We sell pool equipment through retail chains, which reopen our prices every year and send every return back to us. We need a cordless tracked pool cleaning robot for private pools, as a middle-priced product.

1. Volume: 20,000 a year.
2. It cleans floor and walls of pools up to 12 by 10 m and 2.5 m deep, in chlorinated or salt water, and is left in the sun between runs.
3. It covers the whole floor once within an hour, and cleans floors for 6 hours on a charge.
4. At full power it draws at least 15 m³/h through a clean filter.
5. It holds at least 2.5 litres of debris, or 1.5 kg of wet leaves. The owner empties it from above without touching the dirt, and none falls back into the pool when the robot is lifted.
6. Protection is IP68. The electronics' housing passes a leak test at 0.5 bar.
7. No more than 30 V DC anywhere in the robot, charging included. This is our fixed limit for equipment handled wet.
8. The owner can cut the battery off for storage and transport, by a means that needs no software.
9. A 12 mm test finger can't reach the pump's moving parts, with the filter in or out.
10. At most 550 mm long, 440 mm wide, 300 mm high and 13 kg dry. One person hauls it out full of water, with 200 N on the handle.
11. Tracks, wheels and whatever loosens the dirt can be replaced with hand tools, with the electronics' housing left shut.
12. The maker is an appliance firm with its own moulding, sheet metal, machining, electronics and assembly lines. Its suppliers cover castings, forgings, extrusions, rubber, foam, textiles, springs, motors and batteries.

---

**What the pool asks of the robot**

Three cases size the machine. On the floor, 120 m² within an hour sets speed and swept width. On a wall, the tracks must carry the robot's weight under water by friction alone, so that weight has to be small. At the pool's edge the handle takes 200 N. That is 11.4 kg of robot (112 N) plus about 9 litres of trapped water.

**Dirt in front, dry parts behind**

The filter basket stands over a floor inlet just behind the front axle. A sealed box with battery, motors and boards stands behind it.

The alternative is to stack them. A box 95 mm high, 28 mm off the floor, with a basket 127 mm high on top reaches 250 mm. That fits under 300 mm, but a duct must climb past the box and the dirt rides high. In line, everything fits in 498 x 396 x 262 mm, measured over brush, charging-cover loop and wheel trims.

The basket hangs under the dome and lifts out with it by a finger slot. A bottom-emptied filter would mean turning over 11 kg. A hinged floor drops the dirt, and a silicone flap on the inlet chimney keeps it in during lifting. Between the walls and round the chimney there are 2.8 litres.

**One box to seal**

Separately sealed motors would need three more housings and three wet motor cables. One box holds all three motors, so only their shafts come out, each through two lip seals. The motors' shoulder screws tighten metal to metal and seal on O-rings, so these seals don't rely on clamped plastic.

At 0.5 bar inside, the lid would be pushed up by 241 x 158 mm x 0.05 MPa = 1,900 N, or 95 N on each of its 20 screws; the leak test, from outside, presses it down as hard. The 3.5 mm silicone cord is squeezed to 2.6 mm. A relief valve in the lid opens at 0.3 bar. Six plugged leads serve the sensors and panel, so a sensor can be changed with the box shut. No cable crosses a moving joint.

**Battery under 30 V**

Seven lithium-ion cells in series give 25.2 V and charge at 29.4 V. An eighth would charge at 33.6 V. Four in parallel make 28 x 3.6 V x 3.0 Ah = 302 Wh. At a mean 44 W on the floor that lasts 6.9 h; three in parallel would last 5.2 h. Cells of 2.6 Ah cost less and charge sooner, but would just miss the 6 hours, at 5.96 h.

For storage, a soft cap with a magnet plugs in under the floor. It opens a reed switch that breaks the gate drive of the battery's transistors, so drives and charging stop without firmware.

**Tracks that also turn the brush**

Each track has a bought 42 mm gearmotor giving 0.65 N m at 120 rpm. An 18-tooth pinion drives a 94-tooth ring inside the rear wheel, so the wheel turns at 23 rpm with 3 N m rated and 6 N m peak. A motor on the wheel's own axis would take the battery's place. Set 57 mm off the axis, it ends just ahead of the pack.

On 80 mm rims, 23 rpm is 11.6 m/min. The brushes span 258 mm, so 120 m² takes 40 minutes without overlap.

A separate brush motor would add a shaft seal. Instead, 48 teeth on the front wheel drive a 20-tooth idler and a 16-tooth brush gear. The idler makes the brush turn the same way as the wheel, three times as fast. Its tips move at 0.34 m/s against 0.19 m/s of travel, so they throw dirt back towards the inlet.

I allow 0.4 N m for each brush half, which costs 1.2 N m at the wheel. The remaining 1.8 N m pulls 22 N per track, more than the robot's weight in water.

Gears and wheels are acetal, which runs wet without grease. The wheels turn on plastic-race bearings with glass balls, on 316 stub axles. The EPDM belt is stretched on by 1.4 %, so it needs no tensioner.

**A jet that holds the robot to the wall**

The flow is large and the pressure low, which suits an axial impeller straight on a 70 W motor. With 75 mm diameter, a 24 mm hub, 41 mm pitch and 2,600 rpm, it would move 25 m³/h without slip. I estimate 18 to 19 m³/h after losses.

The outlet points up, so its reaction presses the tracks down. At 18 m³/h (5 litres/s) through 2,280 mm² of open grille, the water leaves at 2.2 m/s and pushes with 11 N. Two foam floats, one under the dome and one round the pump duct, bring the weight in water to an estimated 5 N. The wall then needs a friction coefficient of 0.45.

**Moulds for 20,000 a year**

At this volume nearly every hull piece is injection moulded. White outer pieces, the dome, the pump housing and the wheel trims are ASA for the sun, in which ABS and PC-ABS weather worse. The tub is ABS, and the side plates are glass-filled PP because they carry axles and bushes. Moulding asks for even walls, 3.5 mm in tub, shell and box, and for draft.

One track mould serves both sides, as do one front wheel, one rear wheel, one disc and one trim. The side plates, covers and inserts are mirrored and need a mould for each hand. The basket frame is moulded over die-cut polyester mesh. Stub axles are cold-headed, then ground where the bearings sit.

**Putting it together and getting back in**

The pack, boards and gearmotors go into the box. The lid carries the pump motor and closes it. The box goes into the tub, followed by brushes, side plates, gears, wheels, tracks and side covers. The shell is screwed on from below with eight screws. Impeller, duct, float and pump housing follow from above, and then the basket drops in.

For service, the side insert and the trims prise out to bare the screws of side cover and axles. With the cover off, both wheels come off together, with their discs and the track.

**Check against the brief**

- Size: met, 498 x 396 x 262 mm. Mass: met, 11.4 kg.
- Floor within an hour: missed as it stands, since the brush misses two strips, on which I ask the buyer below. The time is to be tested, as the 40 minutes leave out turns and overlap.
- 6 hours on the floor: to be tested. With new cells, 302 Wh at 44 W last 6.9 h. For those 44 W the controller has to slow the pump on the floor to under 30 W, since the drive takes 14 W; whether that still lifts the dirt is to be tested too. At full power, 68 W of pump and 14 W of drive leave under 3.7 h from 302 Wh, even without motor losses.
- 15 m³/h: to be tested; estimate 18 to 19.
- Walls: to be tested; wet algae may not give 0.45.
- Debris: volume met, 2.8 litres. Emptying from above is met, as the basket lifts out and its latch sits outside; whether wet leaves drop out untouched, the 1.5 kg load and the flap's hold are to be tested.
- IP68 and 0.5 bar: missed for now. The relief valve opens at 0.3 bar and its nut is inside the lid, so a test from inside would need a way to hold the valve shut and let air in. The box is therefore tested in a chamber with 0.5 bar outside it, which does the first and spares the second. Its walls have yet to be worked out for that load, twice that of 2.5 m of water, and the model has nothing added for it. That work and the leak test hold up its release.
- 30 V: met, 29.4 V at most.
- Cut-off without software: met by the circuit, provided the magnet works the reed about 14 mm above it, through the box's floor; that is to be tested.
- Test finger: met. The widest gap in the grille is 5.8 mm, and below the impeller nothing round over 11 mm passes between the guard and the motor's tower.
- 200 N on the handle: to be tested. Robot and trapped water use up all of it, and the strength of the shell's nose has yet to be calculated.
- Replacement: met for tracks and wheels. The brush sheet has to be unhooked from its roller in place, which is to be tested, because taking the roller out means pulling two pressed-on gears.
- Sun and pool water: to be tested. Chlorine slowly attacks the acetal of wheels and gears, and the cells' temperature in the sun has to be measured.
- Maker: met. Its own lines mould, stamp, machine and assemble; rubber, foam, mesh, cold-headed axles, motors and cells come from suppliers.
- Price: not costed.

Some weak spots stay open. The brush leaves about 70 mm unswept along a wall and 12 mm between its halves, and in reverse it throws dirt away from the inlet. The brief says the whole floor, so I ask the buyer: may those two strips go unbrushed? If not, a way to brush them has yet to be worked out, and the model has none. Because of the throw in reverse, the controller must count only forward runs as cleaned. If the brush jams at the drive's peak, its gear sees 2 N m, which would crush the acetal on the shaft's flat. The drive must therefore limit its current to about rated torque when a brush stalls, which would halve that to 1 N m. This limit isn't in the model yet, and whether the flat bears 1 N m must be worked out before release.

design.py (build123d, millimetres) builds the pieces and their assembly, and ends with product, the parts list, where each made piece names the folder of its shop programs. Its other words: bodies: what moves as one, the first standing still; joins: how the copies of a body hold; joints: a tree, each at 0 in the pose drawn; holds_by: the pair that keeps a setting, or hand, or load; lifted: off the floor for this move; couples: gears, screws, belts and cables; rolls: how it runs on the floor; cables: drawn only; order: each copy with the way it comes from, and how far; show: about six seconds of the product at work; comes_out: pulls right out; along: threaded on before the wire is fixed; limbs: a latch, tab or flap that bends as part of its piece; yearly: how many are made in a year; spec: the ratings, loads, sizes and flows of such a product; drives: what moves each axis; tools: tool points with their payload. Part 1 of 3:

FILE: design.py
"""Cordless tracked pool cleaning robot. x runs to its left side, y rearwards from the front axle, z up from the floor."""
import functools
import math

from build123d import *


WALL, SKIN, DRAFT = 3.5, 2.5, 1  # walls of housings and of covers; draft in degrees
PILOT, CLEAR, BOSS = 2.8, 3.9, 7.5  # holes and boss for a 3.5 thread-forming screw
PRESS = 0.08  # by which a moulded seat is smaller than what is pressed in
GRIP_FIT = 0.975  # a soft sleeve's bore over what it grips

# Axes, as (y, z)
WHEELBASE = 302
AXLE_Z, BODY_Z = 87, 85  # heights of both axles, and of the middle of the body's round ends
FRONT_AXLE, REAR_AXLE = (0, AXLE_Z), (WHEELBASE, AXLE_Z)
BRUSH_REACH, BRUSH_ANGLE = 60, 221.5
MOTOR_AXIS = (247, 72)
PUMP_Y = 247

# Gears, module 1.5
MODULE, BACKLASH, FACE_WIDTH = 1.5, 0.3, 8
RING_TEETH, PINION_TEETH, HUB_TEETH, IDLER_TEETH, BRUSH_TEETH = 94, 18, 48, 20, 16

# Pieces of the sides have X rearwards, Y up and Z outwards from the side plate's outer face.
SIDE_X, PLATE = 153.5, 4
TRACK_IN, TRACK_STEP, TRACK_OUT = 1.5, 22, 35.5
BAND, RIB, TOOTH, TRACK_RIBS, TRACK_BOW = 4, 3, 5.5, 90, 4
RIM, WHEEL_LUGS = AXLE_Z - BAND - RIB, 41
# The belt is elastic (80 Shore A) and is rolled on by hand, with no tensioner. The rims stretch it by 15 mm, or 1.4 %, to 17 N.
STRETCH, TRACK_SWEEP = 2.5, 120  # as moulded it lies so far inside the rims, and sweeps out at this radius to its lower run, which lies on them
WEB_Z, WHEEL_ROOT = TRACK_STEP - 3, RIM - STRETCH - TOOTH - 0.5
GEAR_Z = WEB_Z - FACE_WIDTH
BEARING_BORE, BEARING_D, BEARING_W = 12, 28, 8  # 6001
HUB_IN, HUB_OUT = 6.5, 30.5
DISC_R, DISC_FACE, DISC_RIM, DISC_WALL = 79.5, 40.3, 44, 2.5
DISC_HOOK, TRIM_HOOK, DISC_HOLE = (22, -9), (45, -7), 16.5
SHUT_OFF = 4  # degrees by which a face leans where a mould's steel shuts beside it
TRIM_OUTLINE = [(67, 0), (55, -16), (26, -115)]  # one arm: radius, angle
TRIM_FACET = [(46, -8), (15, -48), (13, -100)]
TRIM_ANGLES = {"front": 48, "rear": 83}
HOOK_W, HOOK_T, BARB, CATCH_Z = 7, 1.8, 0.7, 28
STAKE = (3, 5.2)  # pin and head
COVER_BACK, INSERT_SEAT, COVER_FACE, COVER_POST = 36.5, 38.4, 41, 22
COVER_OUTLINE = [(47, 7), (266, 7), (266, 163), (43, 163)]
INSERT_TOP = [(30, 161.5), (140, 161.5), (165, 154), (220, 114)]
INSERT_TAIL = [(240, 88), (275, 40), (275, 4)]
INSERT_LOW = [(30, 118), (140, 118), (193, 91), (222, 32)]
SILL = [(30, 12), (222, 31), (290, 31), (290, -5), (30, -5)]
COVER_SCREWS, COVER_PINS = [(80, 146), (168, 132), (210, 88)], [(95, 32), (195, 42)]
INSERT_HOOKS = [((104, 153), 90), ((140, 152), 90), ((142, 127), -90), ((219, 56), -90)]
SIDE_EYE, WINDOW = (108, 129), (28, 15)
PLATE_SCREWS = [(24, 40), (24, 130), (135, 30), (190, 100), (275, 135), (285, 30), (350, 85)]
PLATE_HOLE = 4.6  # for these screws: the plate floats until its spigot has found the motor's bore
PLATE_NOSE = -59.5  # the plate ends here, so that the shell's cheeks lift past it
PLUG_HOLE_AT, PLUG_HOLE = (SIDE_EYE[0], 145), 13  # passes the side sensor's plug
SENSOR_EARS = [(SIDE_EYE[0] + s * 20, SIDE_EYE[1]) for s in (1, -1)]
AXLE_ROOT, PIN_SEAT, GEAR_GAP, BUSH_SEAT, PINION_HUB = -9, 10.2, 0.5, 5.5, 3.5
AXLE_END, AXLE_HOLE = HUB_OUT - 0.3, (11, 14)  # depths of thread and drill

# Upper shell
BODY_R, DECK_Z, SCOOP_X = 77, 159, 130
SCOOP = [(-75, 128), (-8, DECK_Z), (380, DECK_Z)]
POCKET_Z, PANEL_END, SKIRT_PLAY = 157, 35, 1
PANEL_OUTLINE = [(103, 0), (117, PANEL_END)]
SKIRT_OUTLINE = [(117.3, PANEL_END + 0.6), (129, 68), (136, 120), (133, 180)]
HANDLE = [(88, -44), (73, -9)]
HANDLE_RIBS = (-66, -33, 0, 33, 66)
EYE_X, EYE_Y, EYE_Z = 109, -58, 118
EYE_MOUTH, EYE_FLOOR = (34, -9.5, 12), (29, -6.5, 9.5)  # the recess round each window: its width, and its lower and upper edge from EYE_Z
EYE_EARS = [(s * 11, 21) for s in (1, -1)]
CHEEK = [(130, BODY_Z), (135, 76), (137, 62), (142, 50), (150, 43), (SIDE_X + 1, 43), (SIDE_X + 1, BODY_Z)]
LUG_X, LUG_HALF, LUGS = 145, 9, [(-28, 135), (55, 147), (165, 147), (320, 143)]  # the shell's screws, as (y, z); the first carry the handle
SHELL_SCREWS = [((s * LUG_X, y), z) for s in (1, -1) for y, z in LUGS]
SHELL_PILOTS = (16, 11.5, 11.5, 13)  # their holes core the bosses out up to the skin
NOSE_RIB = 147  # under the deck beside the panel, from the first screw to the second

# Turret: each section lies in a plane through two heights, at y = 40 and y = 340, and lists (x, y) from nose to tail.
BROW = (205, 246)
SEAM = ((182, 160), (197, 260))  # where the dome lifts off the pump housing, as (y, z); both are cut from one skin, so it lies flush
SEAM_GAP = 0.2  # the dome's air leaves here, and little water is drawn in
TAIL = [(105, 165), (103, 194), (96, 232), (77, 272), (42, 302), (0, 311)]
NOSE = [(0, 13), (37, 21), (70, 49), (92, 90), (103, 130)]
CAP = [(BROW, NOSE + TAIL),
       ((215, 255), [(0, 21), (35, 28), (66, 55), (87, 94), (98, 132), (101, 165), (100, 194), (93, 231), (75, 270), (41, 299), (0, 308)]),
       ((227, 260), [(0, 53), (31, 58), (59, 76), (79, 105), (90, 138), (93, 167), (94, 195), (88, 230), (70, 266), (38, 293), (0, 302)]),
       ((242, 262), [(0, 101), (26, 103), (49, 113), (65, 131), (74, 153), (77, 176), (78, 199), (73, 229), (59, 261), (33, 286), (0, 294)]),
       ((256, 262), [(0, 158), (18, 159), (34, 164), (45, 173), (52, 184), (55, 196), (56, 211), (54, 234), (45, 260), (26, 281), (0, 288)]),
       ((262, 262), [(0, 203), (11, 204), (21, 207), (29, 212), (34, 219), (37, 226), (38, 235), (38, 249), (32, 266), (18, 279), (0, 283)])]
TOP_Z = CAP[-1][0][0]
FOOT = [((155, 112), [(0, 20), (62, 20), (116, 32), (139, 74), (145, 124), (146, 158), (145, 188), (139, 270), (121, 361), (67, 370), (0, 370)]),
        ((162, 160), [(0, 38), (48, 41), (93, 56), (116, 88), (126, 128), (130, 160), (130, 189), (122, 262), (108, 343), (60, 352), (0, 352)]),
        ((173, 186), [(0, 47), (40, 51), (74, 68), (99, 96), (112, 131), (118, 162), (119, 190), (111, 250), (95, 312), (53, 330), (0, 332)]),
        ((189, 215), [(0, 56), (35, 60), (65, 75), (92, 99), (107, 131), (110.5, 164), (109, 192), (101, 238), (83, 284), (45, 310), (0, 316)]),
        (BROW, [(0, 66), (31, 70), (59, 82), (88, 101), (103, 131)] + TAIL)]
# The black turret is one skin from skirt to crown: its flanks follow the foot, and its nose narrows to a neck and swells to a lip and the brow.
DOME = [((156, 156), [(0, 20), (66, 18), (128, 26), (150, 72), (156, 122), (154, 158), (150, 188), (141, 270), (121, 361), (67, 370), (0, 370)]),
        ((160, 160), [(0, 35), (56, 35), (106, 44), (127, 79), (134, 125), (135, 159), (133, 189), (125, 263), (109, 345), (61, 355), (0, 355)]),
        ((165, 170), [(0, 42), (45, 44), (85, 58), (108, 89), (120, 129), (124, 161), (125, 189), (117, 257), (102, 330), (57, 343), (0, 343)]),
        ((173, 186), [(0, 38), (38, 44), (72, 64), (97, 96), (112, 131)] + FOOT[2][1][5:]),
        ((180, 200), [(0, 21), (36, 28), (68, 54), (92, 94), (109, 131), (114, 163), (114, 191), (106, 244), (89, 297), (49, 320), (0, 323)]),
        ((191, 219), [(0, 16), (36, 23), (68, 51), (91, 92), (105, 131), (109, 164), (108, 192), (100, 237), (82, 282), (44, 308), (0, 315)]),
        *CAP]
CHANNEL_TOP, CHANNEL_LIP = 203, [(0, 182), (45, 183), (75, 185), (96, 191), (116, 205)]  # the channel round the nose from the side: its ceiling, and its lip as (y, z)
VISOR = [(0, 17), (35, 24), (66, 51), (88, 92), (100, 131)]  # the channel's floor behind the strip, in plan
VISOR_LEAN = 6  # below the strip it leans back so far, down to the lip
STRIP_X, STRIP_Z, STRIP_T = 72, (194, 200.5), 3.5
STRIP_PEGS, STRIP_PEG = (-36, 0, 36), 2.5
GRIP, GRIP_Y, GRIP_Z = (106, 18), 183, 241
GRIP_LIP = 12  # the fingers hook so far under the slot's front edge
GRILLE_R, GRILLE_RINGS = 33, (12, 19, 26)
GRILLE_NOSE = 1  # its bars are rounded underneath, where the water meets them
HOUSING_SCREWS, TAB_Z = [(s * 68, 184.5) for s in (1, -1)], 226
HOUSING_HOOKS, HOOK_REACH = (-16, 16), 3  # at its tail, under the hump's rim
HUMP_MOUTH = [(90, 199), (86, 231), (69, 267), (38, 294), (0, 302)]
DOME_SCREWS, DOME_BOSS_Z = [(s * x, y) for s in (1, -1) for x, y in ((36, 104), (70, 152))], 228
DOME_PILOTS = (14, 19)  # their holes core the bosses out up to the skin

# Brush
BRUSH_R, BRUSH_IN, BRUSH_OUT, FINS = 47.5, 4, 131, 24  # the soft fins' tips sweep the floor on which the tracks stand
FIN_ROOT, FIN_TIP = 2.6, 1.6
FIN_ROOM = 1.2  # between the fins' tips and the inside of the shell's nose
SEAM_ANGLE, TAB_PITCH, TAB_GAP = 210, 42, (18, 7)
CORE_R, CORE_HUB, SHEET, BRUSH_DRAFT = 26.5, 15.6, 3, 0.55

# Chassis tub
TUB_X, TUB_Z, TUB_RIM = 139, 14, 153.5
TUB_FRONT = ((6, TUB_Z), (-4, TUB_RIM))
INLET, INLET_Y = (160, 30), 80
DRAINS, DRAIN_R = [(s * 62, 138) for s in (1, -1)], 24
SUPPORT_SCREWS = [(s * 11, 20) for s in (1, -1)]
CAP_AT, CAP_TOP, PORT_AT, PORT_HOLE, TETHER_X = (100, 300), 25.5, (95, 68), 26, 62
REED_AT = (CAP_AT[0] - 8, CAP_AT[1])  # beside the magnet's axis, where its field runs along the reed
LEAD_X, LEAD_Z, LEAD_D = 128.5, 143, 3.5
NOTCH_Z = TUB_RIM - LEAD_D / 2 - 0.1  # leads cross the rim in notches that they fill
SHAFT_SLOT, FENCE = 17.4, 26  # the slot for a motor's shaft, and the side plate's fence round it
GUIDE_Z = (36, 62)  # the basket's guides: end of the straight, top of the lead-in
DOOR_RESTS = [(x, 102) for x in (-33, 0, 33)] + [(s * 93, 50) for s in (1, -1)]  # ribs under the door, from these points rearwards

BASKET_X, BASKET_Y, BASKET_Z = 106, (46, 176), 30
BASKET_EAR, MAGNET = (115, 140), (10, 3)
DOOR_AXIS, HINGE_D, CHIMNEY_Z, DOOR_LIP = (172, 26), 3, 72, 9
LATCH_X, LATCH_T, LATCH_Z = 13, 2.3, 52
DOME_POST, DOME_FLOAT, DOME_FLOAT_Z = 14, (60, 88, 174), 208  # the float's half width, front and rear
MESH_Z, MESH_T, MESH_WIDTHS = (40, 151), 0.3, (196, 114)
ROOF_MESH, ROOF_MESH_Y = (170, 30), 68  # lets the basket's air out
FLAP_PEGS, FLAP_T, CHIMNEY_T = [(x, INLET_Y + 14.5) for x in (-60, 0, 60)], 1.5, 2.2

# Sealed box and pump
BOX_X, BOX_Y, BOX_Z, BOX_WALL, BOX_DRAFT = 116, (203, 352), (28, 110), 3.5, 0.7
FLANGE, CORD, GROOVE, GROOVE_AT = 16, 3.5, (4.4, 2.6), 4.3
LID_TOP = 123.5
SCREW_OUT, SCREW_ROWS = 11, ((-105, -63, -21, 21, 63, 105), (219, 275, 308, 341))
LID_SCREWS = [(x, y) for x in SCREW_ROWS[0] for y in (BOX_Y[0] - SCREW_OUT, BOX_Y[1] + SCREW_OUT)] + [(s * (BOX_X + SCREW_OUT), y) for s in (1, -1) for y in SCREW_ROWS[1]]
LID_RIBS, LID_RIB = (-97, -55, -29, 29, 55, 97), 20
BOX_FEET = [(s * 60, y) for s in (1, -1) for y in (220, 322)]
MOTOR_X, MOTOR_D, MOTOR_L, MOTOR_PCD = 114.8, 42, 84, 32
SHAFT_D, FLAT, SEAL_D, SEAL_W = 8, 3, 16, 5  # FLAT: from the axis
SEALS_END, SPIGOT = MOTOR_X + 2.2 + 2 * SEAL_W, 4  # beyond the seals, their bore takes the side plate's spigot
SHOULDER, SCREW_RING, RING_SEAT = (5, 6), 1.2, (6.9, 1.7)  # the motors' shoulder screws, the cord of their O-rings, and its counterbore
PUMP_D, PUMP_L, PUMP_FACE, PUMP_PCD = 52, 66, 183, 36
IMPELLER_D, IMPELLER_Z, BLADES, BLADE_PITCH = 75, (202, 220.5), 4, 41
DUCT_Z = 200
DUCT_SCREWS = [(s * 45, PUMP_Y + t * 28) for s in (1, -1) for t in (1, -1)]
LID_SOCKETS, RELIEF_AT = [(s * 76, y) for s in (1, -1) for y in (224, 252, 280)], (-76, 310)
PANEL_SOCKET = LID_SOCKETS[2]  # it has four poles and the sensors' have three, like their headers on the main board, so they can't be swapped
SOCKET_TOP, PLUG_L = 5, 28
WATER_SENSOR = (0, 305)
CELL_D, CELL_L, CELL_PITCH, SERIES, PARALLEL = 18.4, 65, 19.4, 7, 4
PACK_Y, PACK_Z, PAD, BUS = 309, 41, 4, 0.3
BOARD_Z, BOARD_T = 37, 1.6
MOTOR_SEAT, PORT_SEAT = MOTOR_X + SHOULDER[1], (BOX_Y[1] - 0.63, BOX_Y[1] + 3.5)
PANEL_BACK_Z, PANEL_LEAD, POT = 146, 55, (8, 9)  # POT: bore and depth of the cup in which the lead is potted
WATER_EARS = [(WATER_SENSOR[0] + s * 20, WATER_SENSOR[1]) for s in (1, -1)]
MAIN_BOARD, MAIN_AT = (170, 58), (0, 236)
PACK_BOARD, PACK_BOARD_AT = (41, 77), (93, 305.5)
PANEL_BOARD, PANEL_AT, PANEL_BOARD_Z = (150, 20), (0, 17.5), 150.4
MAIN_HOLES = [(x, t * 24) for x in (-70, 0, 70) for t in (1, -1)]
PACK_HOLES = [(s * 15.5, t * 33.5) for s in (1, -1) for t in (1, -1)]
PANEL_HOLES = [(x, 0) for x in (-71, 71)]
PANEL_KEYS, KEY_PAD = [(x, -2) for x in (-58, -32, 0, 34)], 7
PAD_SQUEEZE = 0.3
SENSOR_SOCKETS = [(-s * x, -23) for s in (1, -1) for x in (30, 43, 56)]  # on the main board, in the order of LID_SOCKETS; their wires cross the box, and reach with the lid raised
MOTOR_SOCKETS, PUMP_SOCKET, POWER_SOCKET = [(s * 15, 11) for s in (1, -1)], (0, 11), (14.5, -22)
CELL_SOCKET, TAP_SOCKET, LOAD_SOCKET, CHARGE_SOCKET, PROBE_SOCKET = (0, -31.5), (-15.5, 6), (13, -18), (0, 33.5), (-15.5, 22)  # on the battery board


def polar(r, angle, centre=(0, 0)):
    return centre[0] + r * math.cos(math.radians(angle)), centre[1] + r * math.sin(math.radians(angle))


def bearing_of(a, b):
    """The angle at which b is seen from a."""
    return math.degrees(math.atan2(b[1] - a[1], b[0] - a[0]))


def tan(angle):
    return math.tan(math.radians(angle))


def brow_height(y):
    return BROW[0] + (BROW[1] - BROW[0]) * (y - 40) / 300


def tub_side(z):
    """The x of the tub's outside at a height."""
    return TUB_X - (TUB_RIM - z) * tan(DRAFT)


BRUSH_AXIS = polar(BRUSH_REACH, BRUSH_ANGLE, FRONT_AXLE)
IDLER_REACH, IDLER_TO_BRUSH = MODULE * (HUB_TEETH + IDLER_TEETH) / 2, MODULE * (IDLER_TEETH + BRUSH_TEETH) / 2
IDLER_AXIS = polar(IDLER_REACH, BRUSH_ANGLE - math.degrees(math.acos((IDLER_REACH**2 + BRUSH_REACH**2 - IDLER_TO_BRUSH**2) / (2 * IDLER_REACH * BRUSH_REACH))), FRONT_AXLE)
BROW_PLANE = Plane((0, 40, BROW[0]), (1, 0, 0), (0, BROW[0] - BROW[1], 300))
SEAM_PLANE = Plane((0, *SEAM[0]), (1, 0, 0), (0, SEAM[1][1] - SEAM[0][1], SEAM[0][0] - SEAM[1][0]))  # its Z points rearwards


# Shapes that many pieces use

def outline(points, plane=Plane.XY):
    return Face(Wire.make_polygon([plane.from_local_coords(p) for p in points]))


def both_sides(half):
    """A symmetric outline from its half at positive x."""
    return [*half, *((-x, y) for x, y in reversed(half) if x)]


def prism(face, z0, z1, draft=0):
    """A flat face raised from z0 to z1; with draft it narrows towards z1."""
    if not draft:
        return Solid.extrude(face.moved(Location((0, 0, z0))), (0, 0, z1 - z0))
    solid = Solid.extrude_taper(face if face.normal_at().Z > 0 else -face, (0, 0, abs(z1 - z0)), draft)
    return (solid if solid.center().Z * (z1 - z0) > 0 else solid.mirror(Plane.XY)).moved(Location((0, 0, z0)))


def block(x0, x1, y0, y1, z0, z1, r=0, draft=0):
    face = outline([(x0, y0), (x1, y0), (x1, y1), (x0, y1)])
    return prism(face.fillet_2d(r, face.vertices()) if r else face, z0, z1, draft)


def pad(at, size, z0, z1, r=0, draft=0):
    return block(at[0] - size[0] / 2, at[0] + size[0] / 2, at[1] - size[1] / 2, at[1] + size[1] / 2, z0, z1, r, draft)


def across(points, x0, x1):
    """A profile of (y, z) drawn out along x."""
    return Solid.extrude(outline(points, Plane.YZ.offset(x0)), (x1 - x0, 0, 0))


def along(points, y0, y1):
    """A profile of (x, z) drawn out along y."""
    return Solid.extrude(outline(points, Plane.XZ.offset(-y0)), (0, y1 - y0, 0))


def turned(profile, at=(0, 0)):
    """A profile of (radius, z) revolved about an upright axis."""
    return Solid.revolve(outline(profile, Plane.XZ), 360, Axis.Z).moved(Location((*at, 0)))


def pegs(places, d, root, tip, draft=DRAFT):
    """Round posts, or holes, that measure d at the tip and widen to the root."""
    return [turned([(0, root), (d / 2 + abs(tip - root) * tan(draft), root), (d / 2, tip), (0, tip)], at) for at in places]


def pilots(places, mouth, floor, d=PILOT, draft=0):
    """Blind holes for thread-forming screws, with a lead-in; drafted ones measure d halfway down."""
    lead, lean = math.copysign(0.5, floor - mouth), abs(floor - mouth) * tan(draft) / 2
    return [turned([(0, mouth), (d / 2 + 0.5, mouth), (d / 2 + lean, mouth + lead), (d / 2 - lean, floor), (0, floor)], at) for at in places]


def rib(a, b, root, tip, t=1.6):
    """A drafted rib from a to b that is t thick at its tip."""
    wide = t + 2 * abs(tip - root) * tan(0.6)
    return Location((*a, 0), (0, 0, bearing_of(a, b))) * block(0, math.dist(a, b), -wide / 2, wide / 2, root, tip, draft=0.6)


def web(at, way, profile, root, tip, t=2):
    """An upright, drafted rib with a profile of (distance from at, z) in the direction way; it is t thick at the height tip."""
    far = [u for u, _ in profile]
    blade = rib((min(far) - 3, 0), (max(far) + 3, 0), root, tip, t) & along(profile, -t - 3, t + 3)
    return Location((*at, 0), (0, 0, way)) * blade.solid()


def rounded(solid, z, r):
    """With the edges that lie at the height z rounded."""
    return solid.solid().fillet(r, [e for e in solid.edges() if all(abs((e @ u).Z - z) < 0.001 for u in (0, 0.5, 1))])


def around(shape, count, start=0):
    return [shape.rotate(Axis.Z, start + 360 * k / count) for k in range(count)]


def placed(place, shapes):
    return [place * shape for shape in shapes]


def flipped(shape):
    return shape.mirror(Plane.YZ)


def sideways(shapes, s=1):
    """Shapes drawn with X rearwards, Y up and Z to the left, put on the left (1) or right (-1)."""
    return [p if s > 0 else flipped(p) for p in placed(Plane.YZ.location, shapes)]


def rearwards(shapes):
    """Shapes drawn at (x, -z) with Z rearwards."""
    return placed(Plane((0, 0, 0), (1, 0, 0), (0, 1, 0)).location, shapes)


def beyond(plane, offset=0):
    """All that lies more than offset along a plane's Z; the negative side is had from before()."""
    return plane.location * block(-600, 600, -600, 600, offset, offset + 600)


def before(plane, offset=0):
    return plane.location * block(-600, 600, -600, 600, offset, offset - 600)


def disc(r, at=(0, 0)):
    return Face(Wire.make_circle(r)).moved(Location((*at, 0)))


def stadium(r):
    """The body's side profile, with its round ends."""
    top, low = BODY_Z + r, BODY_Z - r
    return Face(Wire([Edge.make_line((0, low), (WHEELBASE, low)), Edge.make_three_point_arc((WHEELBASE, low), (WHEELBASE + r, BODY_Z), (WHEELBASE, top)),
                      Edge.make_line((WHEELBASE, top), (0, top)), Edge.make_three_point_arc((0, top), (-r, BODY_Z), (0, low))]))


def evened(rings, count):
    """Rings at even steps on fair curves through the given ones: a loft through many uneven sections bulges."""
    steps = [math.sqrt(sum((q - p).length for p, q in zip(a[:7], b))) for a, b in zip(rings, rings[1:])]
    spots = [sum(steps[:k]) / sum(steps) for k in range(len(rings))]
    ribs = [Edge.make_spline(list(points), parameters=spots).geom_adaptor() for points in zip(*rings)]
    return [[Vector(curve.Value(k / (count - 1))) for curve in ribs] for k in range(count)]


def sculpted(sections, wall=0):
    """A smooth solid through the turret's sections, listed from below. With wall: the room inside, which runs out past each end but a level top."""
    rings = [[Vector(x, y, low + (high - low) * (y - 40) / 300) for x, y in both_sides(half)] for (low, high), half in sections]
    if sections is DOME:
        rings = evened(rings, 34)
    count, last = len(rings[0]), len(rings) - 1
    steps = [sum((ring[(i + 1) % count] - ring[i]).length for ring in rings) for i in range(count)]
    spots = [sum(steps[:i]) / sum(steps) for i in range(count + 1)]
    closed = sections[-1][0][0] == sections[-1][0][1]

    def inside(k, i):
        ring = rings[k]
        way = (ring[(i + 1) % count] - ring[i]).normalized() + (ring[i] - ring[i - 1]).normalized()
        rise = sum(((rings[j + 1][i] - rings[j][i]).normalized() for j in (k - 1, k) if 0 <= j < last), Vector())
        normal = way.cross(rise).normalized()
        if 0 < k < last:
            return ring[i] - normal * wall
        low, high = sections[-1 if k else 0][0]
        level = Vector(0, low - high, 300).normalized()
        shift = -wall if closed and k == last else 0.5 if k else -wall
        flat = normal - level * normal.dot(level)
        return ring[i] + level * shift - flat.normalized() * min(max((wall + shift * normal.dot(level)) / flat.length, 0), 2 * wall)

    if wall:
        rings = [[inside(k, i) for i in range(count)] for k in range(last + 1)]
    nose = lambda ring: (ring[1] - ring[-1]) * 0.52 / spots[1]  # each section starts and ends square to the middle plane
    return Solid.make_loft([Wire([Edge.make_spline([*ring, ring[0]], tangents=[nose(ring)] * 2, parameters=spots, scale=False)]) for ring in rings])


def gear_face(teeth, inner=False):
    """Involute teeth at 20 degrees, the first on +X. inner: the room inside a ring gear, with a gap on +X."""
    pitch = MODULE * teeth / 2
    base, top, root = pitch * math.cos(math.radians(20)), pitch + MODULE * (1.25 if inner else 1), pitch - MODULE * (0.9 if inner else 1.25)
    involute = lambda r: math.tan(a := math.acos(min(base / r, 1))) - a
    half = lambda r: math.degrees((math.pi * MODULE + (BACKLASH if inner else -BACKLASH)) / (4 * pitch) + involute(pitch) - involute(r))
    start, step, edges = max(root, base), 360 / teeth, []
    for k in range(teeth):
        at = lambda r, side, turn=k * step: polar(r, turn + side * half(r))
        middle, following = (start + top) / 2, at(root, -1, (k + 1) * step)
        edges += [Edge.make_three_point_arc(at(start, -1), at(middle, -1), at(top, -1)), Edge.make_line(at(top, -1), at(top, 1)),
                  Edge.make_three_point_arc(at(top, 1), at(middle, 1), at(start, 1)), Edge.make_line(at(root, 1), following)]
        if start > root:
            edges += [Edge.make_line(at(root, s), at(start, s)) for s in (1, -1)]
    return Face(Wire(edges))


def flat_bore(d, flat, z0, z1):
    """A round with one flat, towards +X."""
    return (pegs([(0, 0)], d, z0, z1, 0)[0] & block(-d, flat, -d, d, z0, z1)).solid()


def stake(at, root, grip, staked):
    """A heat stake through a piece as thick as grip (negative: downwards), with its head or as the pin that is moulded."""
    (pin, head), way = (d / 2 for d in STAKE), math.copysign(1, grip)
    radius, tip = (lambda z: pin - abs(z) * tan(0.7)), grip + way * (head / (pin - 0.04)) ** 2
    end = [(radius(grip), grip), (head, grip), (head, grip + way), (0, grip + way)] if staked else [(radius(tip), tip), (0, tip)]
    return turned([(r, root + z) for r, z in [(0, 0), (pin, 0), *end]], at)


def hook_flanks(root, catch, taper):
    """What lies between the sides of a hook that narrows by taper from its root."""
    half = lambda z: (HOOK_W / 2 - 0.2 + (z - catch) * tan(taper), z)
    return across(both_sides([half(catch - 4), half(root)]), -5, 5)


def snap_hook(root, catch, ramp=0, taper=0.6):
    """An arm that hangs from root, with its barb towards +X under the height catch and a lead-in of 22 degrees. With a ramp of 45 degrees it can be prised out."""
    lean, tip, slope = (root - catch) * tan(0.6), catch - 3.5, tan(ramp)
    side = along([(-HOOK_T - lean, root), (0, root), (0, catch + 0.1 * slope), (BARB, catch - (BARB - 0.1) * slope), (BARB, catch - 1), (-0.3, tip), (-HOOK_T, tip)], -HOOK_W, HOOK_W)
    return (side & hook_flanks(root, catch, taper)).solid()


def catch_wall(root):
    """What such a hook catches under."""
    return block(0.1, 2.1, -5, 5, root, CATCH_Z, draft=0.6)


def hook_window(z0, z1):
    return block(-HOOK_T - 1.6, 0.1, -4.2, 4.2, z0, z1)


# Upper shell and turret

def scoop(drop):
    """What the sunken deck takes from the round body; drop lowers it for the inside."""
    path = Wire.make_polygon([(0, *p) for p in SCOOP], close=False)
    path = path.fillet_2d(30, [v for v in path.vertices() if v.Y == SCOOP[1][0]])
    x = SCOOP_X + drop * 0.2
    section = outline(both_sides([(x, -drop), (x + 20, 8 - drop), (x + 20, 30)]), Plane(path @ 0, (-1, 0, 0), path % 0))
    return Solid.sweep(section.fillet_2d(20 + drop, [v for v in section.vertices() if abs(v.X) < x + 1]), path)


def blended(result, a, b, r):
    """The result, with the edges rounded in which the skins of a and b meet."""
    skins = (a.shell(), b.shell())
    return result.solid().fillet(r, [e for e in result.edges() if all(skin.distance_to(e @ 0.5) < 0.001 for skin in skins)])


def blended_cut(body, tool, r):
    return blended(body.cut(tool), body, tool, r)


def skirt_face(grow=0, front=False):
    """The plan of the dome's skirt; with front, of the panel too."""
    side = [(x + grow, y) for x, y in SKIRT_OUTLINE]
    end = (side[-1][0] - 2, side[-1][1] + 24)
    nose = [(PANEL_OUTLINE[0][0] + grow, -grow)] if front else []
    straight = [Edge.make_line(a, b) for a, b in zip([*nose, side[0]], [side[0]] * len(nose))] + [Edge.make_spline(side), Edge.make_line(side[-1], end)]
    first = [*nose, side[0]][0]
    return Face(Wire([*straight, *map(flipped, straight), Edge.make_line(first, (-first[0], first[1])), Edge.make_line(end, (-end[0], end[1]))]))


def handle_well(grow, top, bottom):
    (x0, y0), (x1, y1) = HANDLE
    face = outline(both_sides([(x0 + 1.5 * grow, y0 - grow), (x1 + 0.6 * grow, y1 + grow)]))
    face = face.fillet_2d(22 + grow, [v for v in face.vertices() if v.Y > y1 - 1])
    return prism(face.fillet_2d(4 + grow, [v for v in face.vertices() if v.Y < y0 + 1]), top, bottom, 2)


def eye_funnel(x):
    """The recess in front of a forward sensor."""
    def mouth(y, w, low, high, r):
        face = outline([(x + u, EYE_Z + v) for u, v in both_sides([(w / 2, low), (w / 2, high)])], Plane.XZ.offset(-y))
        return face.fillet_2d(r, face.vertices()).outer_wire()
    return Solid.make_loft([mouth(EYE_Y - 20, *EYE_MOUTH, 3), mouth(EYE_Y, *EYE_FLOOR, 2)], ruled=True)


def eye_wall(x, t=2.2):
    """What stands round that recess inside the shell."""
    front, back = EYE_Y - 22, EYE_Y + t
    plan = outline([(x + u, y) for u, y in both_sides([(EYE_MOUTH[0] / 2 + 0.6 + t, front), (EYE_FLOOR[0] / 2 + t, back)])])
    return (prism(plan, EYE_Z + 22, EYE_Z - 16, 0.7) & across([(front, EYE_Z + EYE_MOUTH[1] - 0.3 - t), (back, EYE_Z + EYE_FLOOR[1] + 0.3 - t), (back, 150), (front, 150)], x - 30, x + 30)).solid()


def hump_opening(top, bottom):
    """The mouth of the hump, which takes the float."""
    points = both_sides(HUMP_MOUTH)
    face = Face(Wire([Edge.make_spline(points), Edge.make_line(points[-1], points[0])]))
    return Solid.make_loft([face.moved(Location((0, 0, top))).outer_wire(), scale(face, 0.97, about=(0, PUMP_Y, 0), mode=Mode.PRIVATE).face().moved(Location((0, 0, bottom))).outer_wire()], ruled=True)


def drum(r, x):
    return Plane.YZ.location * prism(stadium(r), -x, x)


def make_upper_shell():
    deck, hump = blended_cut(drum(BODY_R, SIDE_X), scoop(0), 14), sculpted(FOOT)
    outer = blended(deck.fuse(hump & beyond(SEAM_PLANE, 0.3)), deck, hump, 2)
    for recess, r in ((handle_well(0, 165, 100), 2.5), (eye_funnel(EYE_X), 1.5), (eye_funnel(-EYE_X), 1.5)):
        outer = blended_cut(outer, recess, r)
    flares = [cone for s in (1, -1) for cone in sideways(pegs([(0, BODY_Z)], 2 * (BODY_R - WALL) + 0.1, SIDE_X + 1, CHEEK[0][0] + 3, 0.7), s)]  # draft inside the cheeks
    room = drum(BODY_R - WALL, SIDE_X + 1).fuse(*(cone & block(-160, 160, -90, -52, 0, 200) for cone in flares)).cut(scoop(WALL), handle_well(SKIN, 165, 104), eye_wall(EYE_X), eye_wall(-EYE_X))
    within, cheek = drum(BODY_R - 1, SIDE_X).cut(scoop(1)), along(CHEEK, -BODY_R - 1, -40)
    with BuildPart() as shell:
        add(outer)
        add(room.fuse(sculpted(FOOT, WALL) & beyond(SEAM_PLANE, 0.3 + WALL) & before(BROW_PLANE, -WALL)), mode=Mode.SUBTRACT)
        add(block(-160, 160, -90, 400, 0, BODY_Z).cut(cheek, flipped(cheek)), mode=Mode.SUBTRACT)
        add(sideways([prism(disc(BRUSH_R + FIN_ROOM, BRUSH_AXIS), 1 - CHEEK[0][0], CHEEK[0][0] - 1)]), mode=Mode.SUBTRACT)  # bevel inside the nose's lower edge
        # rib that meets the tub's rim, so that the pump draws through the inlet
        front, edge = TUB_FRONT[1][0] + WALL / 2, TUB_X - WALL / 2
        add([rib(a, b, 163, TUB_RIM, 2) & within for a, b in (((-edge - 1, front), (edge + 1, front)), *(((s * edge, front), (s * edge, 332)) for s in (1, -1)))])
        # sunken seat for the panel and the dome's skirt
        add(prism(skirt_face(SKIRT_PLAY + SKIN, True), POCKET_Z - WALL, DECK_Z + 2) & before(SEAM_PLANE, WALL) & within)
        add(prism(skirt_face(SKIRT_PLAY, True), POCKET_Z, POCKET_Z + 6) & before(SEAM_PLANE, 0.3), mode=Mode.SUBTRACT)
        # openings of the forward sensors, and behind them bosses
        for x in (EYE_X, -EYE_X):
            ears = [(x + u, EYE_Y + v) for u, v in EYE_EARS]
            add([p & within for p in pegs(ears, BOSS, 160, EYE_Z + 9)])
            add([along([(x + i * 12, EYE_Z + 1.5 + j * 6) for i, j in ((-1, -1), (1, -1), (1, 1), (-1, 1))], EYE_Y - 1, EYE_Y + 4), *pilots(ears, EYE_Z + 9, EYE_Z + 23.5)], mode=Mode.SUBTRACT)
        # openings for basket, panel and water
        add([block(-BASKET_X - 2.5, BASKET_X + 2.5, BASKET_Y[0] - 7, BASKET_Y[1] + 2, 150, POCKET_Z + 1, 6), pad((0, BASKET_EAR[1]), (2 * BASKET_EAR[0] + 18, 20), 150, POCKET_Z + 1, 4),
             pad(PANEL_AT, (PANEL_BOARD[0] + 9, PANEL_BOARD[1] + 9), 150, POCKET_Z + 1, 4), along(both_sides([(98, 150), (86, TAB_Z - 13)]), BASKET_Y[1], 196),
             hump_opening(250, 215)], mode=Mode.SUBTRACT)
        # bosses for the tub and the pump housing
        add([pegs([at], BOSS, 163, z)[0] & within for at, z in SHELL_SCREWS] + pegs(HOUSING_SCREWS, BOSS, TAB_Z, TAB_Z - 13))
        add([rib((x + u, y), (x + u, y + 8.8), TAB_Z - 13, TAB_Z - 0.6, 2) for x, y in HOUSING_SCREWS for u in (-2.4, 2.4)])
        # ribs that carry the handle's pull to the nose, and from there to those screws
        add([(rib((x, -BODY_R), (x, HANDLE[0][1] + 3), 150, 105, 1.5) - handle_well(1, 165, 100)) & within for x in HANDLE_RIBS])
        (y0, z0), (y1, _) = LUGS[:2]
        add([web((s * LUG_X, 0), 90, [(-70, 112), (y0 - LUG_HALF - 6, 112), (y0 - LUG_HALF - 1, z0 + 0.5), (y0 + LUG_HALF, z0 + 0.5), (y1 - LUG_HALF - 3, NOSE_RIB - 5), (y1 - LUG_HALF - 1, NOSE_RIB + 0.5), (y1, NOSE_RIB + 0.5), (y1, 163), (-70, 163)], 163, 112, 1.6)
             & within & block(-160, 160, -55, y1, 100, 163) for s in (1, -1)])
        add([pilots([at], z, z + depth, draft=0.55)[0] for (at, z), depth in zip(SHELL_SCREWS, 2 * SHELL_PILOTS)] + pilots(HOUSING_SCREWS, TAB_Z, TAB_Z - 11.5) + pegs(HOUSING_SCREWS, 13, TAB_Z + 10, TAB_Z), mode=Mode.SUBTRACT)
    return shell.part


def grip_well(grow, z0, z1, draft=0):
    """The room under the grip slot."""
    return pad((0, GRIP_Y - GRIP_LIP / 2), (GRIP[0] + 2 * grow, GRIP[1] + GRIP_LIP + 2 * grow), z0, z1, 8 + grow, draft)


def grip_slot():
    return pad((0, GRIP_Y), GRIP, TOP_Z + 2, GRIP_Z, 8)


def visor_line(offset, reach=None):
    """The channel's floor in plan, at an offset outwards; with reach, only as far as that x."""
    line = Edge.make_spline(both_sides(VISOR[::-1]))
    start = min((k / 400 for k in range(200)), key=lambda u: abs((line @ u).X - reach)) if reach else 0
    spots = [start + (1 - 2 * start) * k / 16 for k in range(17)]
    return Edge.make_spline([line @ u + (line % u).cross(Vector(0, 0, -offset)) for u in spots], parameters=spots)


def channel(wall=0):
    """The crescent that is sunk round the nose, between brow and lip. With wall: what stands behind it inside the dome."""
    def level(offset, z):
        line = visor_line(offset - wall)
        return Wire([line, Edge.make_line(line @ 1, line @ 0)]).moved(Location((0, 0, z)))

    low, knee, end = CHANNEL_LIP[0][1], STRIP_Z[0] - 3 + wall / 4, CHANNEL_LIP[-1][0]
    visor = Solid.make_loft([level(-VISOR_LEAN * 1.5, knee - (knee - low) * 1.5), level(0, knee), level(0, CHANNEL_TOP + 5)], ruled=True)
    visor = visor.fillet(12, [e for e in visor.edges() if e.geom_type != GeomType.LINE and abs((e @ 0.5).Z - knee) < 0.01 and (e @ 0.5).Y < VISOR[1][1]])
    line = Edge.make_spline(CHANNEL_LIP)
    points = [line @ (k / 12) + (line % (k / 12)).cross(Vector(0, 0, wall)) for k in range(13)]
    lip, top = Edge.make_spline([*points, points[-1] + (line % 1) * 10]), CHANNEL_TOP + wall
    crescent = Face(Wire([lip, *Wire.make_polygon([lip @ 1, (0, (lip @ 1).Y), lip @ 0], close=False).edges()]))
    crescent = (crescent & outline([(1, low - 5), (end + 10, low - 5), (end + 10, top - (end + 10) * tan(0.6)), (1, top)])).face()
    crescent = crescent.fillet_2d(2 + wall, [crescent.vertices().sort_by(Axis.X)[-1]])
    return (Plane.YZ.location * prism(crescent, -120, 120)).cut(visor).solid()


def dome_bounds(inset=0):
    """The skirt's outline, which the nose overhangs above the neck."""
    skirt = skirt_face(-inset).moved(Location((0, inset, 0)))
    return prism(skirt, POCKET_Z - inset, TOP_Z + 1).fuse(block(-100, 100, 0, 100, DOME[2][0][0] + 3, TOP_Z + 1))


@functools.cache
def dome_skin():
    """The dome as a solid body."""
    body = blended_cut(blended_cut(sculpted(DOME), channel(), 1.2), grip_slot(), 1.8)
    return (body & (dome_bounds() & before(SEAM_PLANE, 0.3 - SEAM_GAP))).solid()


@functools.cache
def dome_room():
    """What it takes from that body to leave a wall, the collar round the grip, and the bosses for the basket."""
    collar = grip_well(2.1, TOP_Z, GRIP_Z, 0.6) - grip_well(0.4, GRIP_Z, TOP_Z, 0.6)
    bosses = [pegs([at], BOSS - 0.8, TOP_Z, DOME_BOSS_Z, 0.6)[0] - pilots([at], DOME_BOSS_Z, DOME_BOSS_Z + depth, draft=0.55)[0] for at, depth in zip(DOME_SCREWS, 2 * DOME_PILOTS)]
    return (sculpted(DOME, SKIN) & (dome_bounds(SKIN) & before(SEAM_PLANE, 3))).cut(channel(SKIN), collar, *bosses).solid()


def strip_pegs(play=0):
    """They pass through the channel's floor, and place the strip."""
    line, middle = visor_line(0), sum(STRIP_Z) / 2
    roots = [min((line @ (k / 200) for k in range(200)), key=lambda p: abs(p.X - x)).Y for x in STRIP_PEGS]
    return [rearwards(pegs([(x, -middle)], STRIP_PEG + play, y - 1.5, y + 4.5))[0] for x, y in zip(STRIP_PEGS, roots)]


def make_dome():
    with BuildPart() as dome:
        add(dome_skin())
        add([dome_room(), *strip_pegs(0.2)], mode=Mode.SUBTRACT)
    return dome.part


def make_grip_floor():
    """Shuts the well under the grip slot; its holes drain it."""
    with BuildPart() as floor:
        add(grip_well(1.4, 0, -2))
        add(pegs([(x, GRIP_Y - GRIP_LIP) for x in (-30, 30)], 2.5, 0, -2, 0), mode=Mode.SUBTRACT)
    return floor.part


def make_strip():
    """It lies on the channel's floor, under the brow."""
    back, front = visor_line(0.03, STRIP_X), visor_line(STRIP_T, STRIP_X)
    with BuildPart() as strip:
        add(prism(Face(Wire([back, Edge.make_line(back @ 1, front @ 1), front, Edge.make_line(front @ 0, back @ 0)])), *STRIP_Z))
        fillet([e for e in strip.edges() if e.length < STRIP_T], 3)
        fillet(min(strip.faces(), key=lambda f: f.center().Y).edges(), 2)
        add(strip_pegs())
    return strip.part


def hook_seat(x):
    """Where the hump's rim is caught by the housing's hook at x: y of its edge, z of its underside."""
    y = HUMP_MOUTH[-1][1] - 0.6 - (HUMP_MOUTH[-1][1] - HUMP_MOUTH[-2][1]) * (x / HUMP_MOUTH[-2][0]) ** 2
    return y, brow_height(y) - WALL - 0.15


def housing_hook(x):
    y, z = hook_seat(x)
    rim = brow_height(y) + 0.6
    return web((x, y), 90, [(-10.4, TOP_Z), (-10, rim), (-7, z - 6), (HOOK_REACH - 2, z - 6), (HOOK_REACH, z - 1), (HOOK_REACH - 0.5, z), (-0.6, z), (-0.6, rim), (9, rim + 1.2), (9, TOP_Z)], TOP_Z, z - 6, 2)


def outlet_grille():
    """Three rings and a boss on a cross."""
    with BuildPart() as grille:
        with BuildSketch(Plane.XY.offset(TOP_Z - SKIN)):
            with Locations((0, PUMP_Y)):
                for r in reversed(GRILLE_RINGS):
                    Circle(r + 1.2)
                    Circle(r - 1.2, mode=Mode.SUBTRACT)
                Circle(5)
                for turn in (0, 90):
                    Rectangle(2 * GRILLE_R + 3, 2.4, rotation=turn)
        extrude(amount=SKIN)
        fillet(grille.edges().group_by(Axis.Z)[0], GRILLE_NOSE)
    return grille.part


def make_pump_housing():
    with BuildPart() as housing:
        add(sculpted(DOME) & (beyond(SEAM_PLANE, 0.3) & beyond(BROW_PLANE)))
        add(blended_cut(sculpted(DOME, SKIN), before(SEAM_PLANE, 0.3 + SKIN), 1.3), mode=Mode.SUBTRACT)
        add(pegs([(0, PUMP_Y)], 2 * GRILLE_R, TOP_Z - 4, TOP_Z + 2, 0), mode=Mode.SUBTRACT)
        add(outlet_grille())
        add(turned([(GRILLE_R - 0.3, TOP_Z - 1.1), (GRILLE_R + 2.4, TOP_Z + 0.2), (GRILLE_R - 2, TOP_Z + 0.2)], (0, PUMP_Y)), mode=Mode.SUBTRACT)  # its bevelled rim
        # two gusseted screw tabs under the dome, and two hooks at the tail
        add([pad((x, y + 2), (15, 13), TAB_Z, TAB_Z + SKIN, 2) for x, y in HOUSING_SCREWS])
        add([web((x + u, y), 90, [(-2, TAB_Z + 1), (9, TAB_Z + 1), (10.5, TAB_Z + 12), (9, TAB_Z + 12), (-2, TAB_Z + SKIN)], TAB_Z + 1, TAB_Z + 12, 1.6) for x, y in HOUSING_SCREWS for u in (-6, 6)])
        add([housing_hook(x) & sculpted(DOME, SKIN / 2) for x in HOUSING_HOOKS])
        add(pegs(HOUSING_SCREWS, CLEAR, TAB_Z, TAB_Z + SKIN, 0) + pegs(HOUSING_SCREWS, 8.5, TAB_Z + 12, TAB_Z + SKIN), mode=Mode.SUBTRACT)
    return housing.part


def make_panel_face():
    w, d = PANEL_BOARD
    holes = [(PANEL_AT[0] + x, PANEL_AT[1] + y) for x, y in PANEL_HOLES]
    with BuildPart() as panel:
        with BuildSketch(Plane.XY.offset(POCKET_Z)):
            Polygon(*both_sides(PANEL_OUTLINE), align=None)
        extrude(amount=SKIN)
        chamfer(panel.faces().sort_by(Axis.Z)[-1].edges(), 0.5)
        # sealed tray for the board
        tray = pad(PANEL_AT, (w + 7, d + 7), POCKET_Z, PANEL_BACK_Z, 3, DRAFT)
        add(tray)
        fillet([e for e in panel.edges() if abs((e @ 0.5).Z - POCKET_Z) < 0.01 and tray.distance_to(e @ 0.5) < 0.01], 1)
        add(rounded(pad(PANEL_AT, (w + 3, d + 3), PANEL_BACK_Z, POCKET_Z, 1.4, DRAFT), POCKET_Z, 1), mode=Mode.SUBTRACT)
        add(pegs(holes, 4.6, POCKET_Z, PANEL_BOARD_Z + BOARD_T))
        add(pilots(holes, PANEL_BOARD_Z + BOARD_T, POCKET_Z + 1, 1.7), mode=Mode.SUBTRACT)
    return panel.part


def make_sensor_window():
    with BuildPart() as window:
        with BuildSketch():
            RectangleRounded(*WINDOW, 1.5)
        extrude(amount=1.2)
    return window.part


# Tracks and wheels

def track_path(offset):
    """The loop at an offset from the belt's inner face, from the middle of its lower run; the top run bows up. Both ends are alike, so one belt serves either side."""
    bow, reach, middle = WHEELBASE**2 / (8 * TRACK_BOW), TRACK_SWEEP - RIM + STRETCH, WHEELBASE / 2
    top, turn = math.degrees(math.acos(middle / (bow - RIM + STRETCH))), math.degrees(math.acos((TRACK_SWEEP - RIM) / reach))
    rear = [polar(TRACK_SWEEP + offset, 270 + k * turn / 2, polar(reach, 90 + turn, REAR_AXLE)) for k in range(3)] + [polar(RIM - STRETCH + offset, a, REAR_AXLE) for a in (0, top)]
    points = [*rear, (middle, AXLE_Z - middle * tan(top) + bow + offset), *((WHEELBASE - y, z) for y, z in rear[::-1])]
    start = (middle, rear[0][1])
    return Wire([Edge.make_line(start, points[0]), *(Edge.make_three_point_arc(*points[k:k + 3]) for k in range(0, 10, 2)), Edge.make_line(points[-1], start)])


@functools.cache
def track_stations():
    """The place of each rib on the belt's middle line, with Y pointing inwards."""
    path = track_path(BAND / 2)
    spots = [(k + 0.5) / TRACK_RIBS for k in range(TRACK_RIBS)]
    return [Location(path.position_at(u), (0, 0, bearing_of((0, 0), tuple(path.tangent_at(u))))) for u in spots]


def lug_angle(axle, way):
    """Where a wheel's lug stands: between the two belt teeth nearest to that way."""
    nearest = sorted(track_stations(), key=lambda s: math.dist(tuple(s.position)[:2], polar(80, way, axle)))[:2]
    return bearing_of(axle, tuple((nearest[0].position + nearest[1].position) / 2))

def make_track():
    top = -BAND / 2 - RIB
    tread = prism(outline([(-4.6, -1), (-3.6, top), (3.6, top), (4.6, -1)]), TRACK_IN, TRACK_OUT - 0.3) & across([(0, TRACK_IN), (-2.5, TRACK_IN), (top, TRACK_IN + 1.2), (top, TRACK_OUT - 1.5), (-2.5, TRACK_OUT - 0.3), (0, TRACK_OUT - 0.3)], -5, 5)
    tooth = prism(outline([(-3.1, 1), (3.1, 1), (2.3, BAND / 2 + TOOTH), (-2.3, BAND / 2 + TOOTH)]), TRACK_STEP + 0.3, TRACK_OUT - 0.3)
    with BuildPart() as track:
        add(prism(Face(track_path(BAND), [track_path(0)]), TRACK_IN, TRACK_OUT - 0.3))
        add([station * shape for station in track_stations() for shape in (tread.solid(), tooth)])
    return track.part


def hook_places():
    return [Rot(0, 0, 120 * k) * Pos(*DISC_HOOK) for k in range(3)]


def wheel_body():
    """Rim, lugs, web, ribs and the hub with its two 6001 seats; behind the disc."""
    rim, root, seat, lean = RIM, WHEEL_ROOT, (BEARING_D - PRESS) / 2, 0.2
    with BuildPart() as wheel:
        with BuildSketch(Plane.XZ) as section:
            Polygon((rim, TRACK_STEP), (rim - lean, TRACK_IN + 0.5), (rim - 0.7, TRACK_IN), (rim - 2.6, TRACK_IN), (rim - 2.6 - lean, WEB_Z), (seat + 2.7, WEB_Z), (seat + 2.5, HUB_IN), (seat + 0.5, HUB_IN), (seat, HUB_IN + 0.5),
                    (seat, HUB_IN + BEARING_W), (seat - 1.1, HUB_IN + BEARING_W), (seat - 1.2, HUB_OUT - BEARING_W), (seat, HUB_OUT - BEARING_W), (seat, HUB_OUT - 0.5), (seat + 0.5, HUB_OUT), (seat + 2.5, HUB_OUT), (seat + 2.7, TRACK_STEP),
                    (root - 2.4, TRACK_STEP), (root - 2.4 + lean, TRACK_OUT), (root - lean, TRACK_OUT), (root, TRACK_STEP), align=None)
            fillet([v for v in section.vertices() if seat + 2 < v.X < rim - 2 and WEB_Z - 0.1 < v.Y < TRACK_STEP + 0.1 and abs(v.X - root) > 0.1], 1.3)
        revolve(axis=Axis.Z)
        add(around(prism(outline([(root - 1, -1.9), (rim - 0.1, -1.6), (rim - 0.1, 1.6), (root - 1, 1.9)]), TRACK_STEP, TRACK_OUT, 0.6), WHEEL_LUGS))
        add(around(rib((seat + 1.5, 0), (root - 1, 0), TRACK_STEP, HUB_OUT - 1), 6, 8))
        add([place * hook_window(WEB_Z, TRACK_STEP) for place in hook_places()] + around(pegs([(56, 0)], 12, WEB_Z, TRACK_STEP, 0)[0], 6, 38), mode=Mode.SUBTRACT)
    return wheel.part


def make_front_wheel():
    root = MODULE * (HUB_TEETH / 2 - 1.25)
    with BuildPart() as wheel:
        add(wheel_body())
        add(prism(gear_face(HUB_TEETH), GEAR_Z, WEB_Z) - pegs([(0, 0)], 2 * root - 4.4, GEAR_Z, WEB_Z)[0])  # drives the brush
    return wheel.part


def make_rear_wheel():
    root = MODULE * (RING_TEETH / 2 + 1.25)
    with BuildPart() as wheel:
        add(wheel_body())
        add(pegs([(0, 0)], 2 * root + 4, WEB_Z, GEAR_Z)[0] - prism(gear_face(RING_TEETH, inner=True), GEAR_Z, WEB_Z))  # ring gear
    return wheel.part


def trim_hooks():
    """One under each arm; the barbs face along the axes, which clocks the trim."""
    return [Location((*polar(math.hypot(*TRIM_HOOK), bearing_of((0, 0), TRIM_HOOK) + 120 * k), 0), (0, 0, way)) for k, way in enumerate((0, 90, 270))]


def hook_blade():
    """The drafted room in front of a disc's hook, from its barb up through the disc's face."""
    return (along([(0, WEB_Z), (2, WEB_Z), (3.6, DISC_FACE), ((WEB_Z - DISC_FACE) * tan(0.6), DISC_FACE)], -6, 6) & hook_flanks(DISC_FACE, WEB_Z, SHUT_OFF)).solid()


def make_wheel_disc():
    back = DISC_FACE - DISC_WALL
    with BuildPart() as cover:
        with BuildSketch(Plane.XZ) as section:
            Polygon((0, DISC_FACE), (69, DISC_FACE), (73.5, DISC_RIM), (DISC_R - 0.3, DISC_RIM), (DISC_R, TRACK_OUT), (DISC_R - DISC_WALL, TRACK_OUT), (DISC_R - DISC_WALL - 0.3, DISC_RIM - DISC_WALL), (74.4, DISC_RIM - DISC_WALL), (69.9, back), (0, back), align=None)
            fillet([v for v in section.vertices() if v.X > 1 and (abs(v.Y - DISC_RIM) < 0.01 or abs(v.Y - DISC_FACE) < 0.01)], 2.5)
        revolve(axis=Axis.Z)
        # pilot ring on the hub, hooks, catches for the trim and under it the hole for the axle screw
        add(turned([(BEARING_D / 2 + 2.6, back), (BEARING_D / 2 + 2.7, HUB_OUT - 0.9), (BEARING_D / 2 + 4, HUB_OUT - 0.9), (BEARING_D / 2 + 4.2, back)]))
        add([place * snap_hook(back, WEB_Z, taper=SHUT_OFF) for place in hook_places()] + [place * catch_wall(back) for place in trim_hooks()])
        add([place * hook_blade() for place in hook_places()] + [place * hook_window(back, DISC_FACE) for place in trim_hooks()] + pegs([(0, 0)], DISC_HOLE, back, DISC_FACE, 0), mode=Mode.SUBTRACT)
    return cover.part


def make_wheel_trim():
    star = lambda arm: outline([polar(r, a - 120 * k) for k in range(3) for r, a in arm])
    with BuildPart() as trim:
        add([prism(star(TRIM_OUTLINE), 0, 2.6, 25), prism(star(TRIM_FACET), 2.6, 4.2, 35)])
        # spigot and hooks
        add(turned([(DISC_HOLE / 2 - 1.7, 0), (DISC_HOLE / 2 - 0.15, 0), (DISC_HOLE / 2 - 0.15, -1.8), (DISC_HOLE / 2 - 0.6, -2.3), (DISC_HOLE / 2 - 1.6, -2.3)]))
        add([place * snap_hook(0, CATCH_Z - DISC_FACE, 45) for place in trim_hooks()])
    return trim.part


# Side covers

def insert_face():
    crest, arch = Edge.make_tangent_arc(INSERT_TOP[1], (1, 0), INSERT_TOP[2]), Edge.make_tangent_arc(INSERT_LOW[1], (1, 0), INSERT_LOW[2])
    lines = lambda *points: Wire.make_polygon(points, close=False).edges()
    return Face(Wire([*lines(*INSERT_LOW[1::-1], *INSERT_TOP[:2]), crest, *lines(*INSERT_TOP[2:], *INSERT_TAIL, INSERT_LOW[3]), Edge.make_tangent_arc(INSERT_LOW[2], arch % 1, INSERT_LOW[3]), arch]))


def cover_face(inset=0):
    (x0, y0), (x1, _), (_, y1), (x3, _) = COVER_OUTLINE
    face = outline([(x0 + inset, y0 + inset), (x1 - inset, y0 + inset), (x1 - inset, y1 - inset), (x3 + inset, y1 - inset)])
    return face.cut(*(disc(DISC_R + 1.5 + inset, axle) for axle in (FRONT_AXLE, REAR_AXLE))).faces().sort_by(SortBy.AREA)[-1]


def grown(face, amount):
    return Face(face.outer_wire().offset_2d(amount))


@functools.cache
def make_side_cover_left():
    seat, sill = INSERT_SEAT, lambda z: prism(outline(SILL), z, z + 2.3, 65)
    hooks = [Location((*at, 0), (0, 0, turn)) for at, turn in INSERT_HOOKS]
    with BuildPart() as cover:
        add(prism(cover_face(), COVER_BACK, COVER_FACE, 2))
        add(sill(COVER_FACE) & prism(cover_face(0.6), COVER_FACE, DISC_RIM, DRAFT))
        add(prism(grown(insert_face(), 0.3), DISC_RIM, seat, DRAFT), mode=Mode.SUBTRACT)
        hollow = prism(cover_face(SKIN), COVER_BACK, DISC_RIM, DRAFT).cut(prism(grown(insert_face(), SKIN + 0.2), DISC_RIM, COVER_BACK - 1, DRAFT))
        add([hollow & block(0, WHEELBASE, 0, 170, COVER_BACK, COVER_FACE - SKIN), hollow & sill(COVER_FACE - SKIN)], mode=Mode.SUBTRACT)
        # screw cups, locating pins, catches and the sensor's opening
        add(pegs(COVER_SCREWS, 12.5, COVER_BACK, COVER_POST) + pegs(COVER_PINS, 3.8, COVER_FACE - SKIN, COVER_POST - 5, 0.5))
        add([place * catch_wall(COVER_BACK) for place in hooks])
        add(pegs(COVER_SCREWS, 8.2, seat, COVER_POST + SKIN) + pegs(COVER_SCREWS, CLEAR, COVER_POST, seat, 0) + [place * hook_window(COVER_BACK, seat) for place in hooks]
            + [pad(SIDE_EYE, (WINDOW[0] - 4, WINDOW[1] - 4), COVER_BACK, seat, 1)], mode=Mode.SUBTRACT)
    return cover.part


def make_side_cover_right():
    with BuildPart() as cover:
        add(flipped(make_side_cover_left()))
    return cover.part


@functools.cache
def make_side_insert_left():
    seat = INSERT_SEAT
    with BuildPart() as insert:
        add(prism(insert_face(), seat, COVER_FACE) & (prism(cover_face(0.3), seat, COVER_FACE) & block(COVER_OUTLINE[3][0] + 0.5, WHEELBASE, 0, 170, seat, COVER_FACE)))
        add([pad(SIDE_EYE, (WINDOW[0] + 0.3, WINDOW[1] + 0.3), COVER_FACE - 1.2, COVER_FACE, 1.6), pad(SIDE_EYE, (WINDOW[0] - 4, WINDOW[1] - 4), seat, COVER_FACE, 1)], mode=Mode.SUBTRACT)
        add([Location((*at, 0), (0, 0, turn)) * snap_hook(seat, CATCH_Z, 45) for at, turn in INSERT_HOOKS])
    return insert.part


def make_side_insert_right():
    with BuildPart() as insert:
        add(flipped(make_side_insert_left()))
    return insert.part


# Brush

def tab_gaps():
    """What parts the fin beside the seam into three tabs."""
    (width, depth), far = TAB_GAP, BRUSH_R + 10
    return [along([(BRUSH_R - depth, z - width / 2), (far, z - width / 2 - 1), (far, z + width / 2 + 1), (BRUSH_R - depth, z + width / 2)], -9, -2) for z in (-TAB_PITCH / 2, TAB_PITCH / 2)]


def make_brush_sheet():
    """The finned sheet as it lies wrapped, with its seam between two fins. Barbs on both edges hook in the roller's slot."""
    half, back = (BRUSH_OUT - BRUSH_IN) / 2 - 2.2, CORE_R + SHEET
    lean, bore = half * tan(BRUSH_DRAFT), CORE_R * GRIP_FIT
    tapered = lambda middle, end: Solid.make_loft([outline(points, Plane.XY.offset(z)).outer_wire() for points, z in ((middle, 0), (end, half))], ruled=True)
    blade = lambda extra: [(u, v) for v, u in both_sides([(FIN_ROOT / 2 + extra, back - 2), (FIN_TIP / 2 + extra, BRUSH_R + 0.1)])]
    barb = lambda extra: [(CORE_R - depth, v) for v, depth in both_sides([(2.3 + extra, -1), (2.3 + extra, 4 - extra), (3.6 + extra, 4 - extra), (2 + extra, 7 + extra)])]
    side = outline([(0, 0), (BRUSH_R, 0), (BRUSH_R - lean, half - 2), (back + 2, half), (0, half)], Plane.XZ)
    side = side.fillet_2d(5, [v for v in side.vertices() if v.X > back + 3 and v.Z > 1])
    fin = tapered(blade(lean), blade(0)) & Solid.extrude(side.moved(Location((0, -3, 0))), (0, 6, 0))
    with BuildPart() as sheet:
        with BuildSketch(Plane.XZ):
            Polygon((bore - lean / 2, 0), (back, 0), (back - lean, half), (bore + lean / 2, half), align=None)
        revolve(axis=Axis.Z)
        add([tapered(barb(lean), barb(0)), *around(fin.solid(), FINS, 180 / FINS)])
        add(across([(-0.6, -1), (0.6, -1), (0.6, half), (-0.6, half)], CORE_R - 9, back + 1), mode=Mode.SUBTRACT)
        mirror(about=Plane.XY)
        add(tab_gaps(), mode=Mode.SUBTRACT)
    return sheet.part
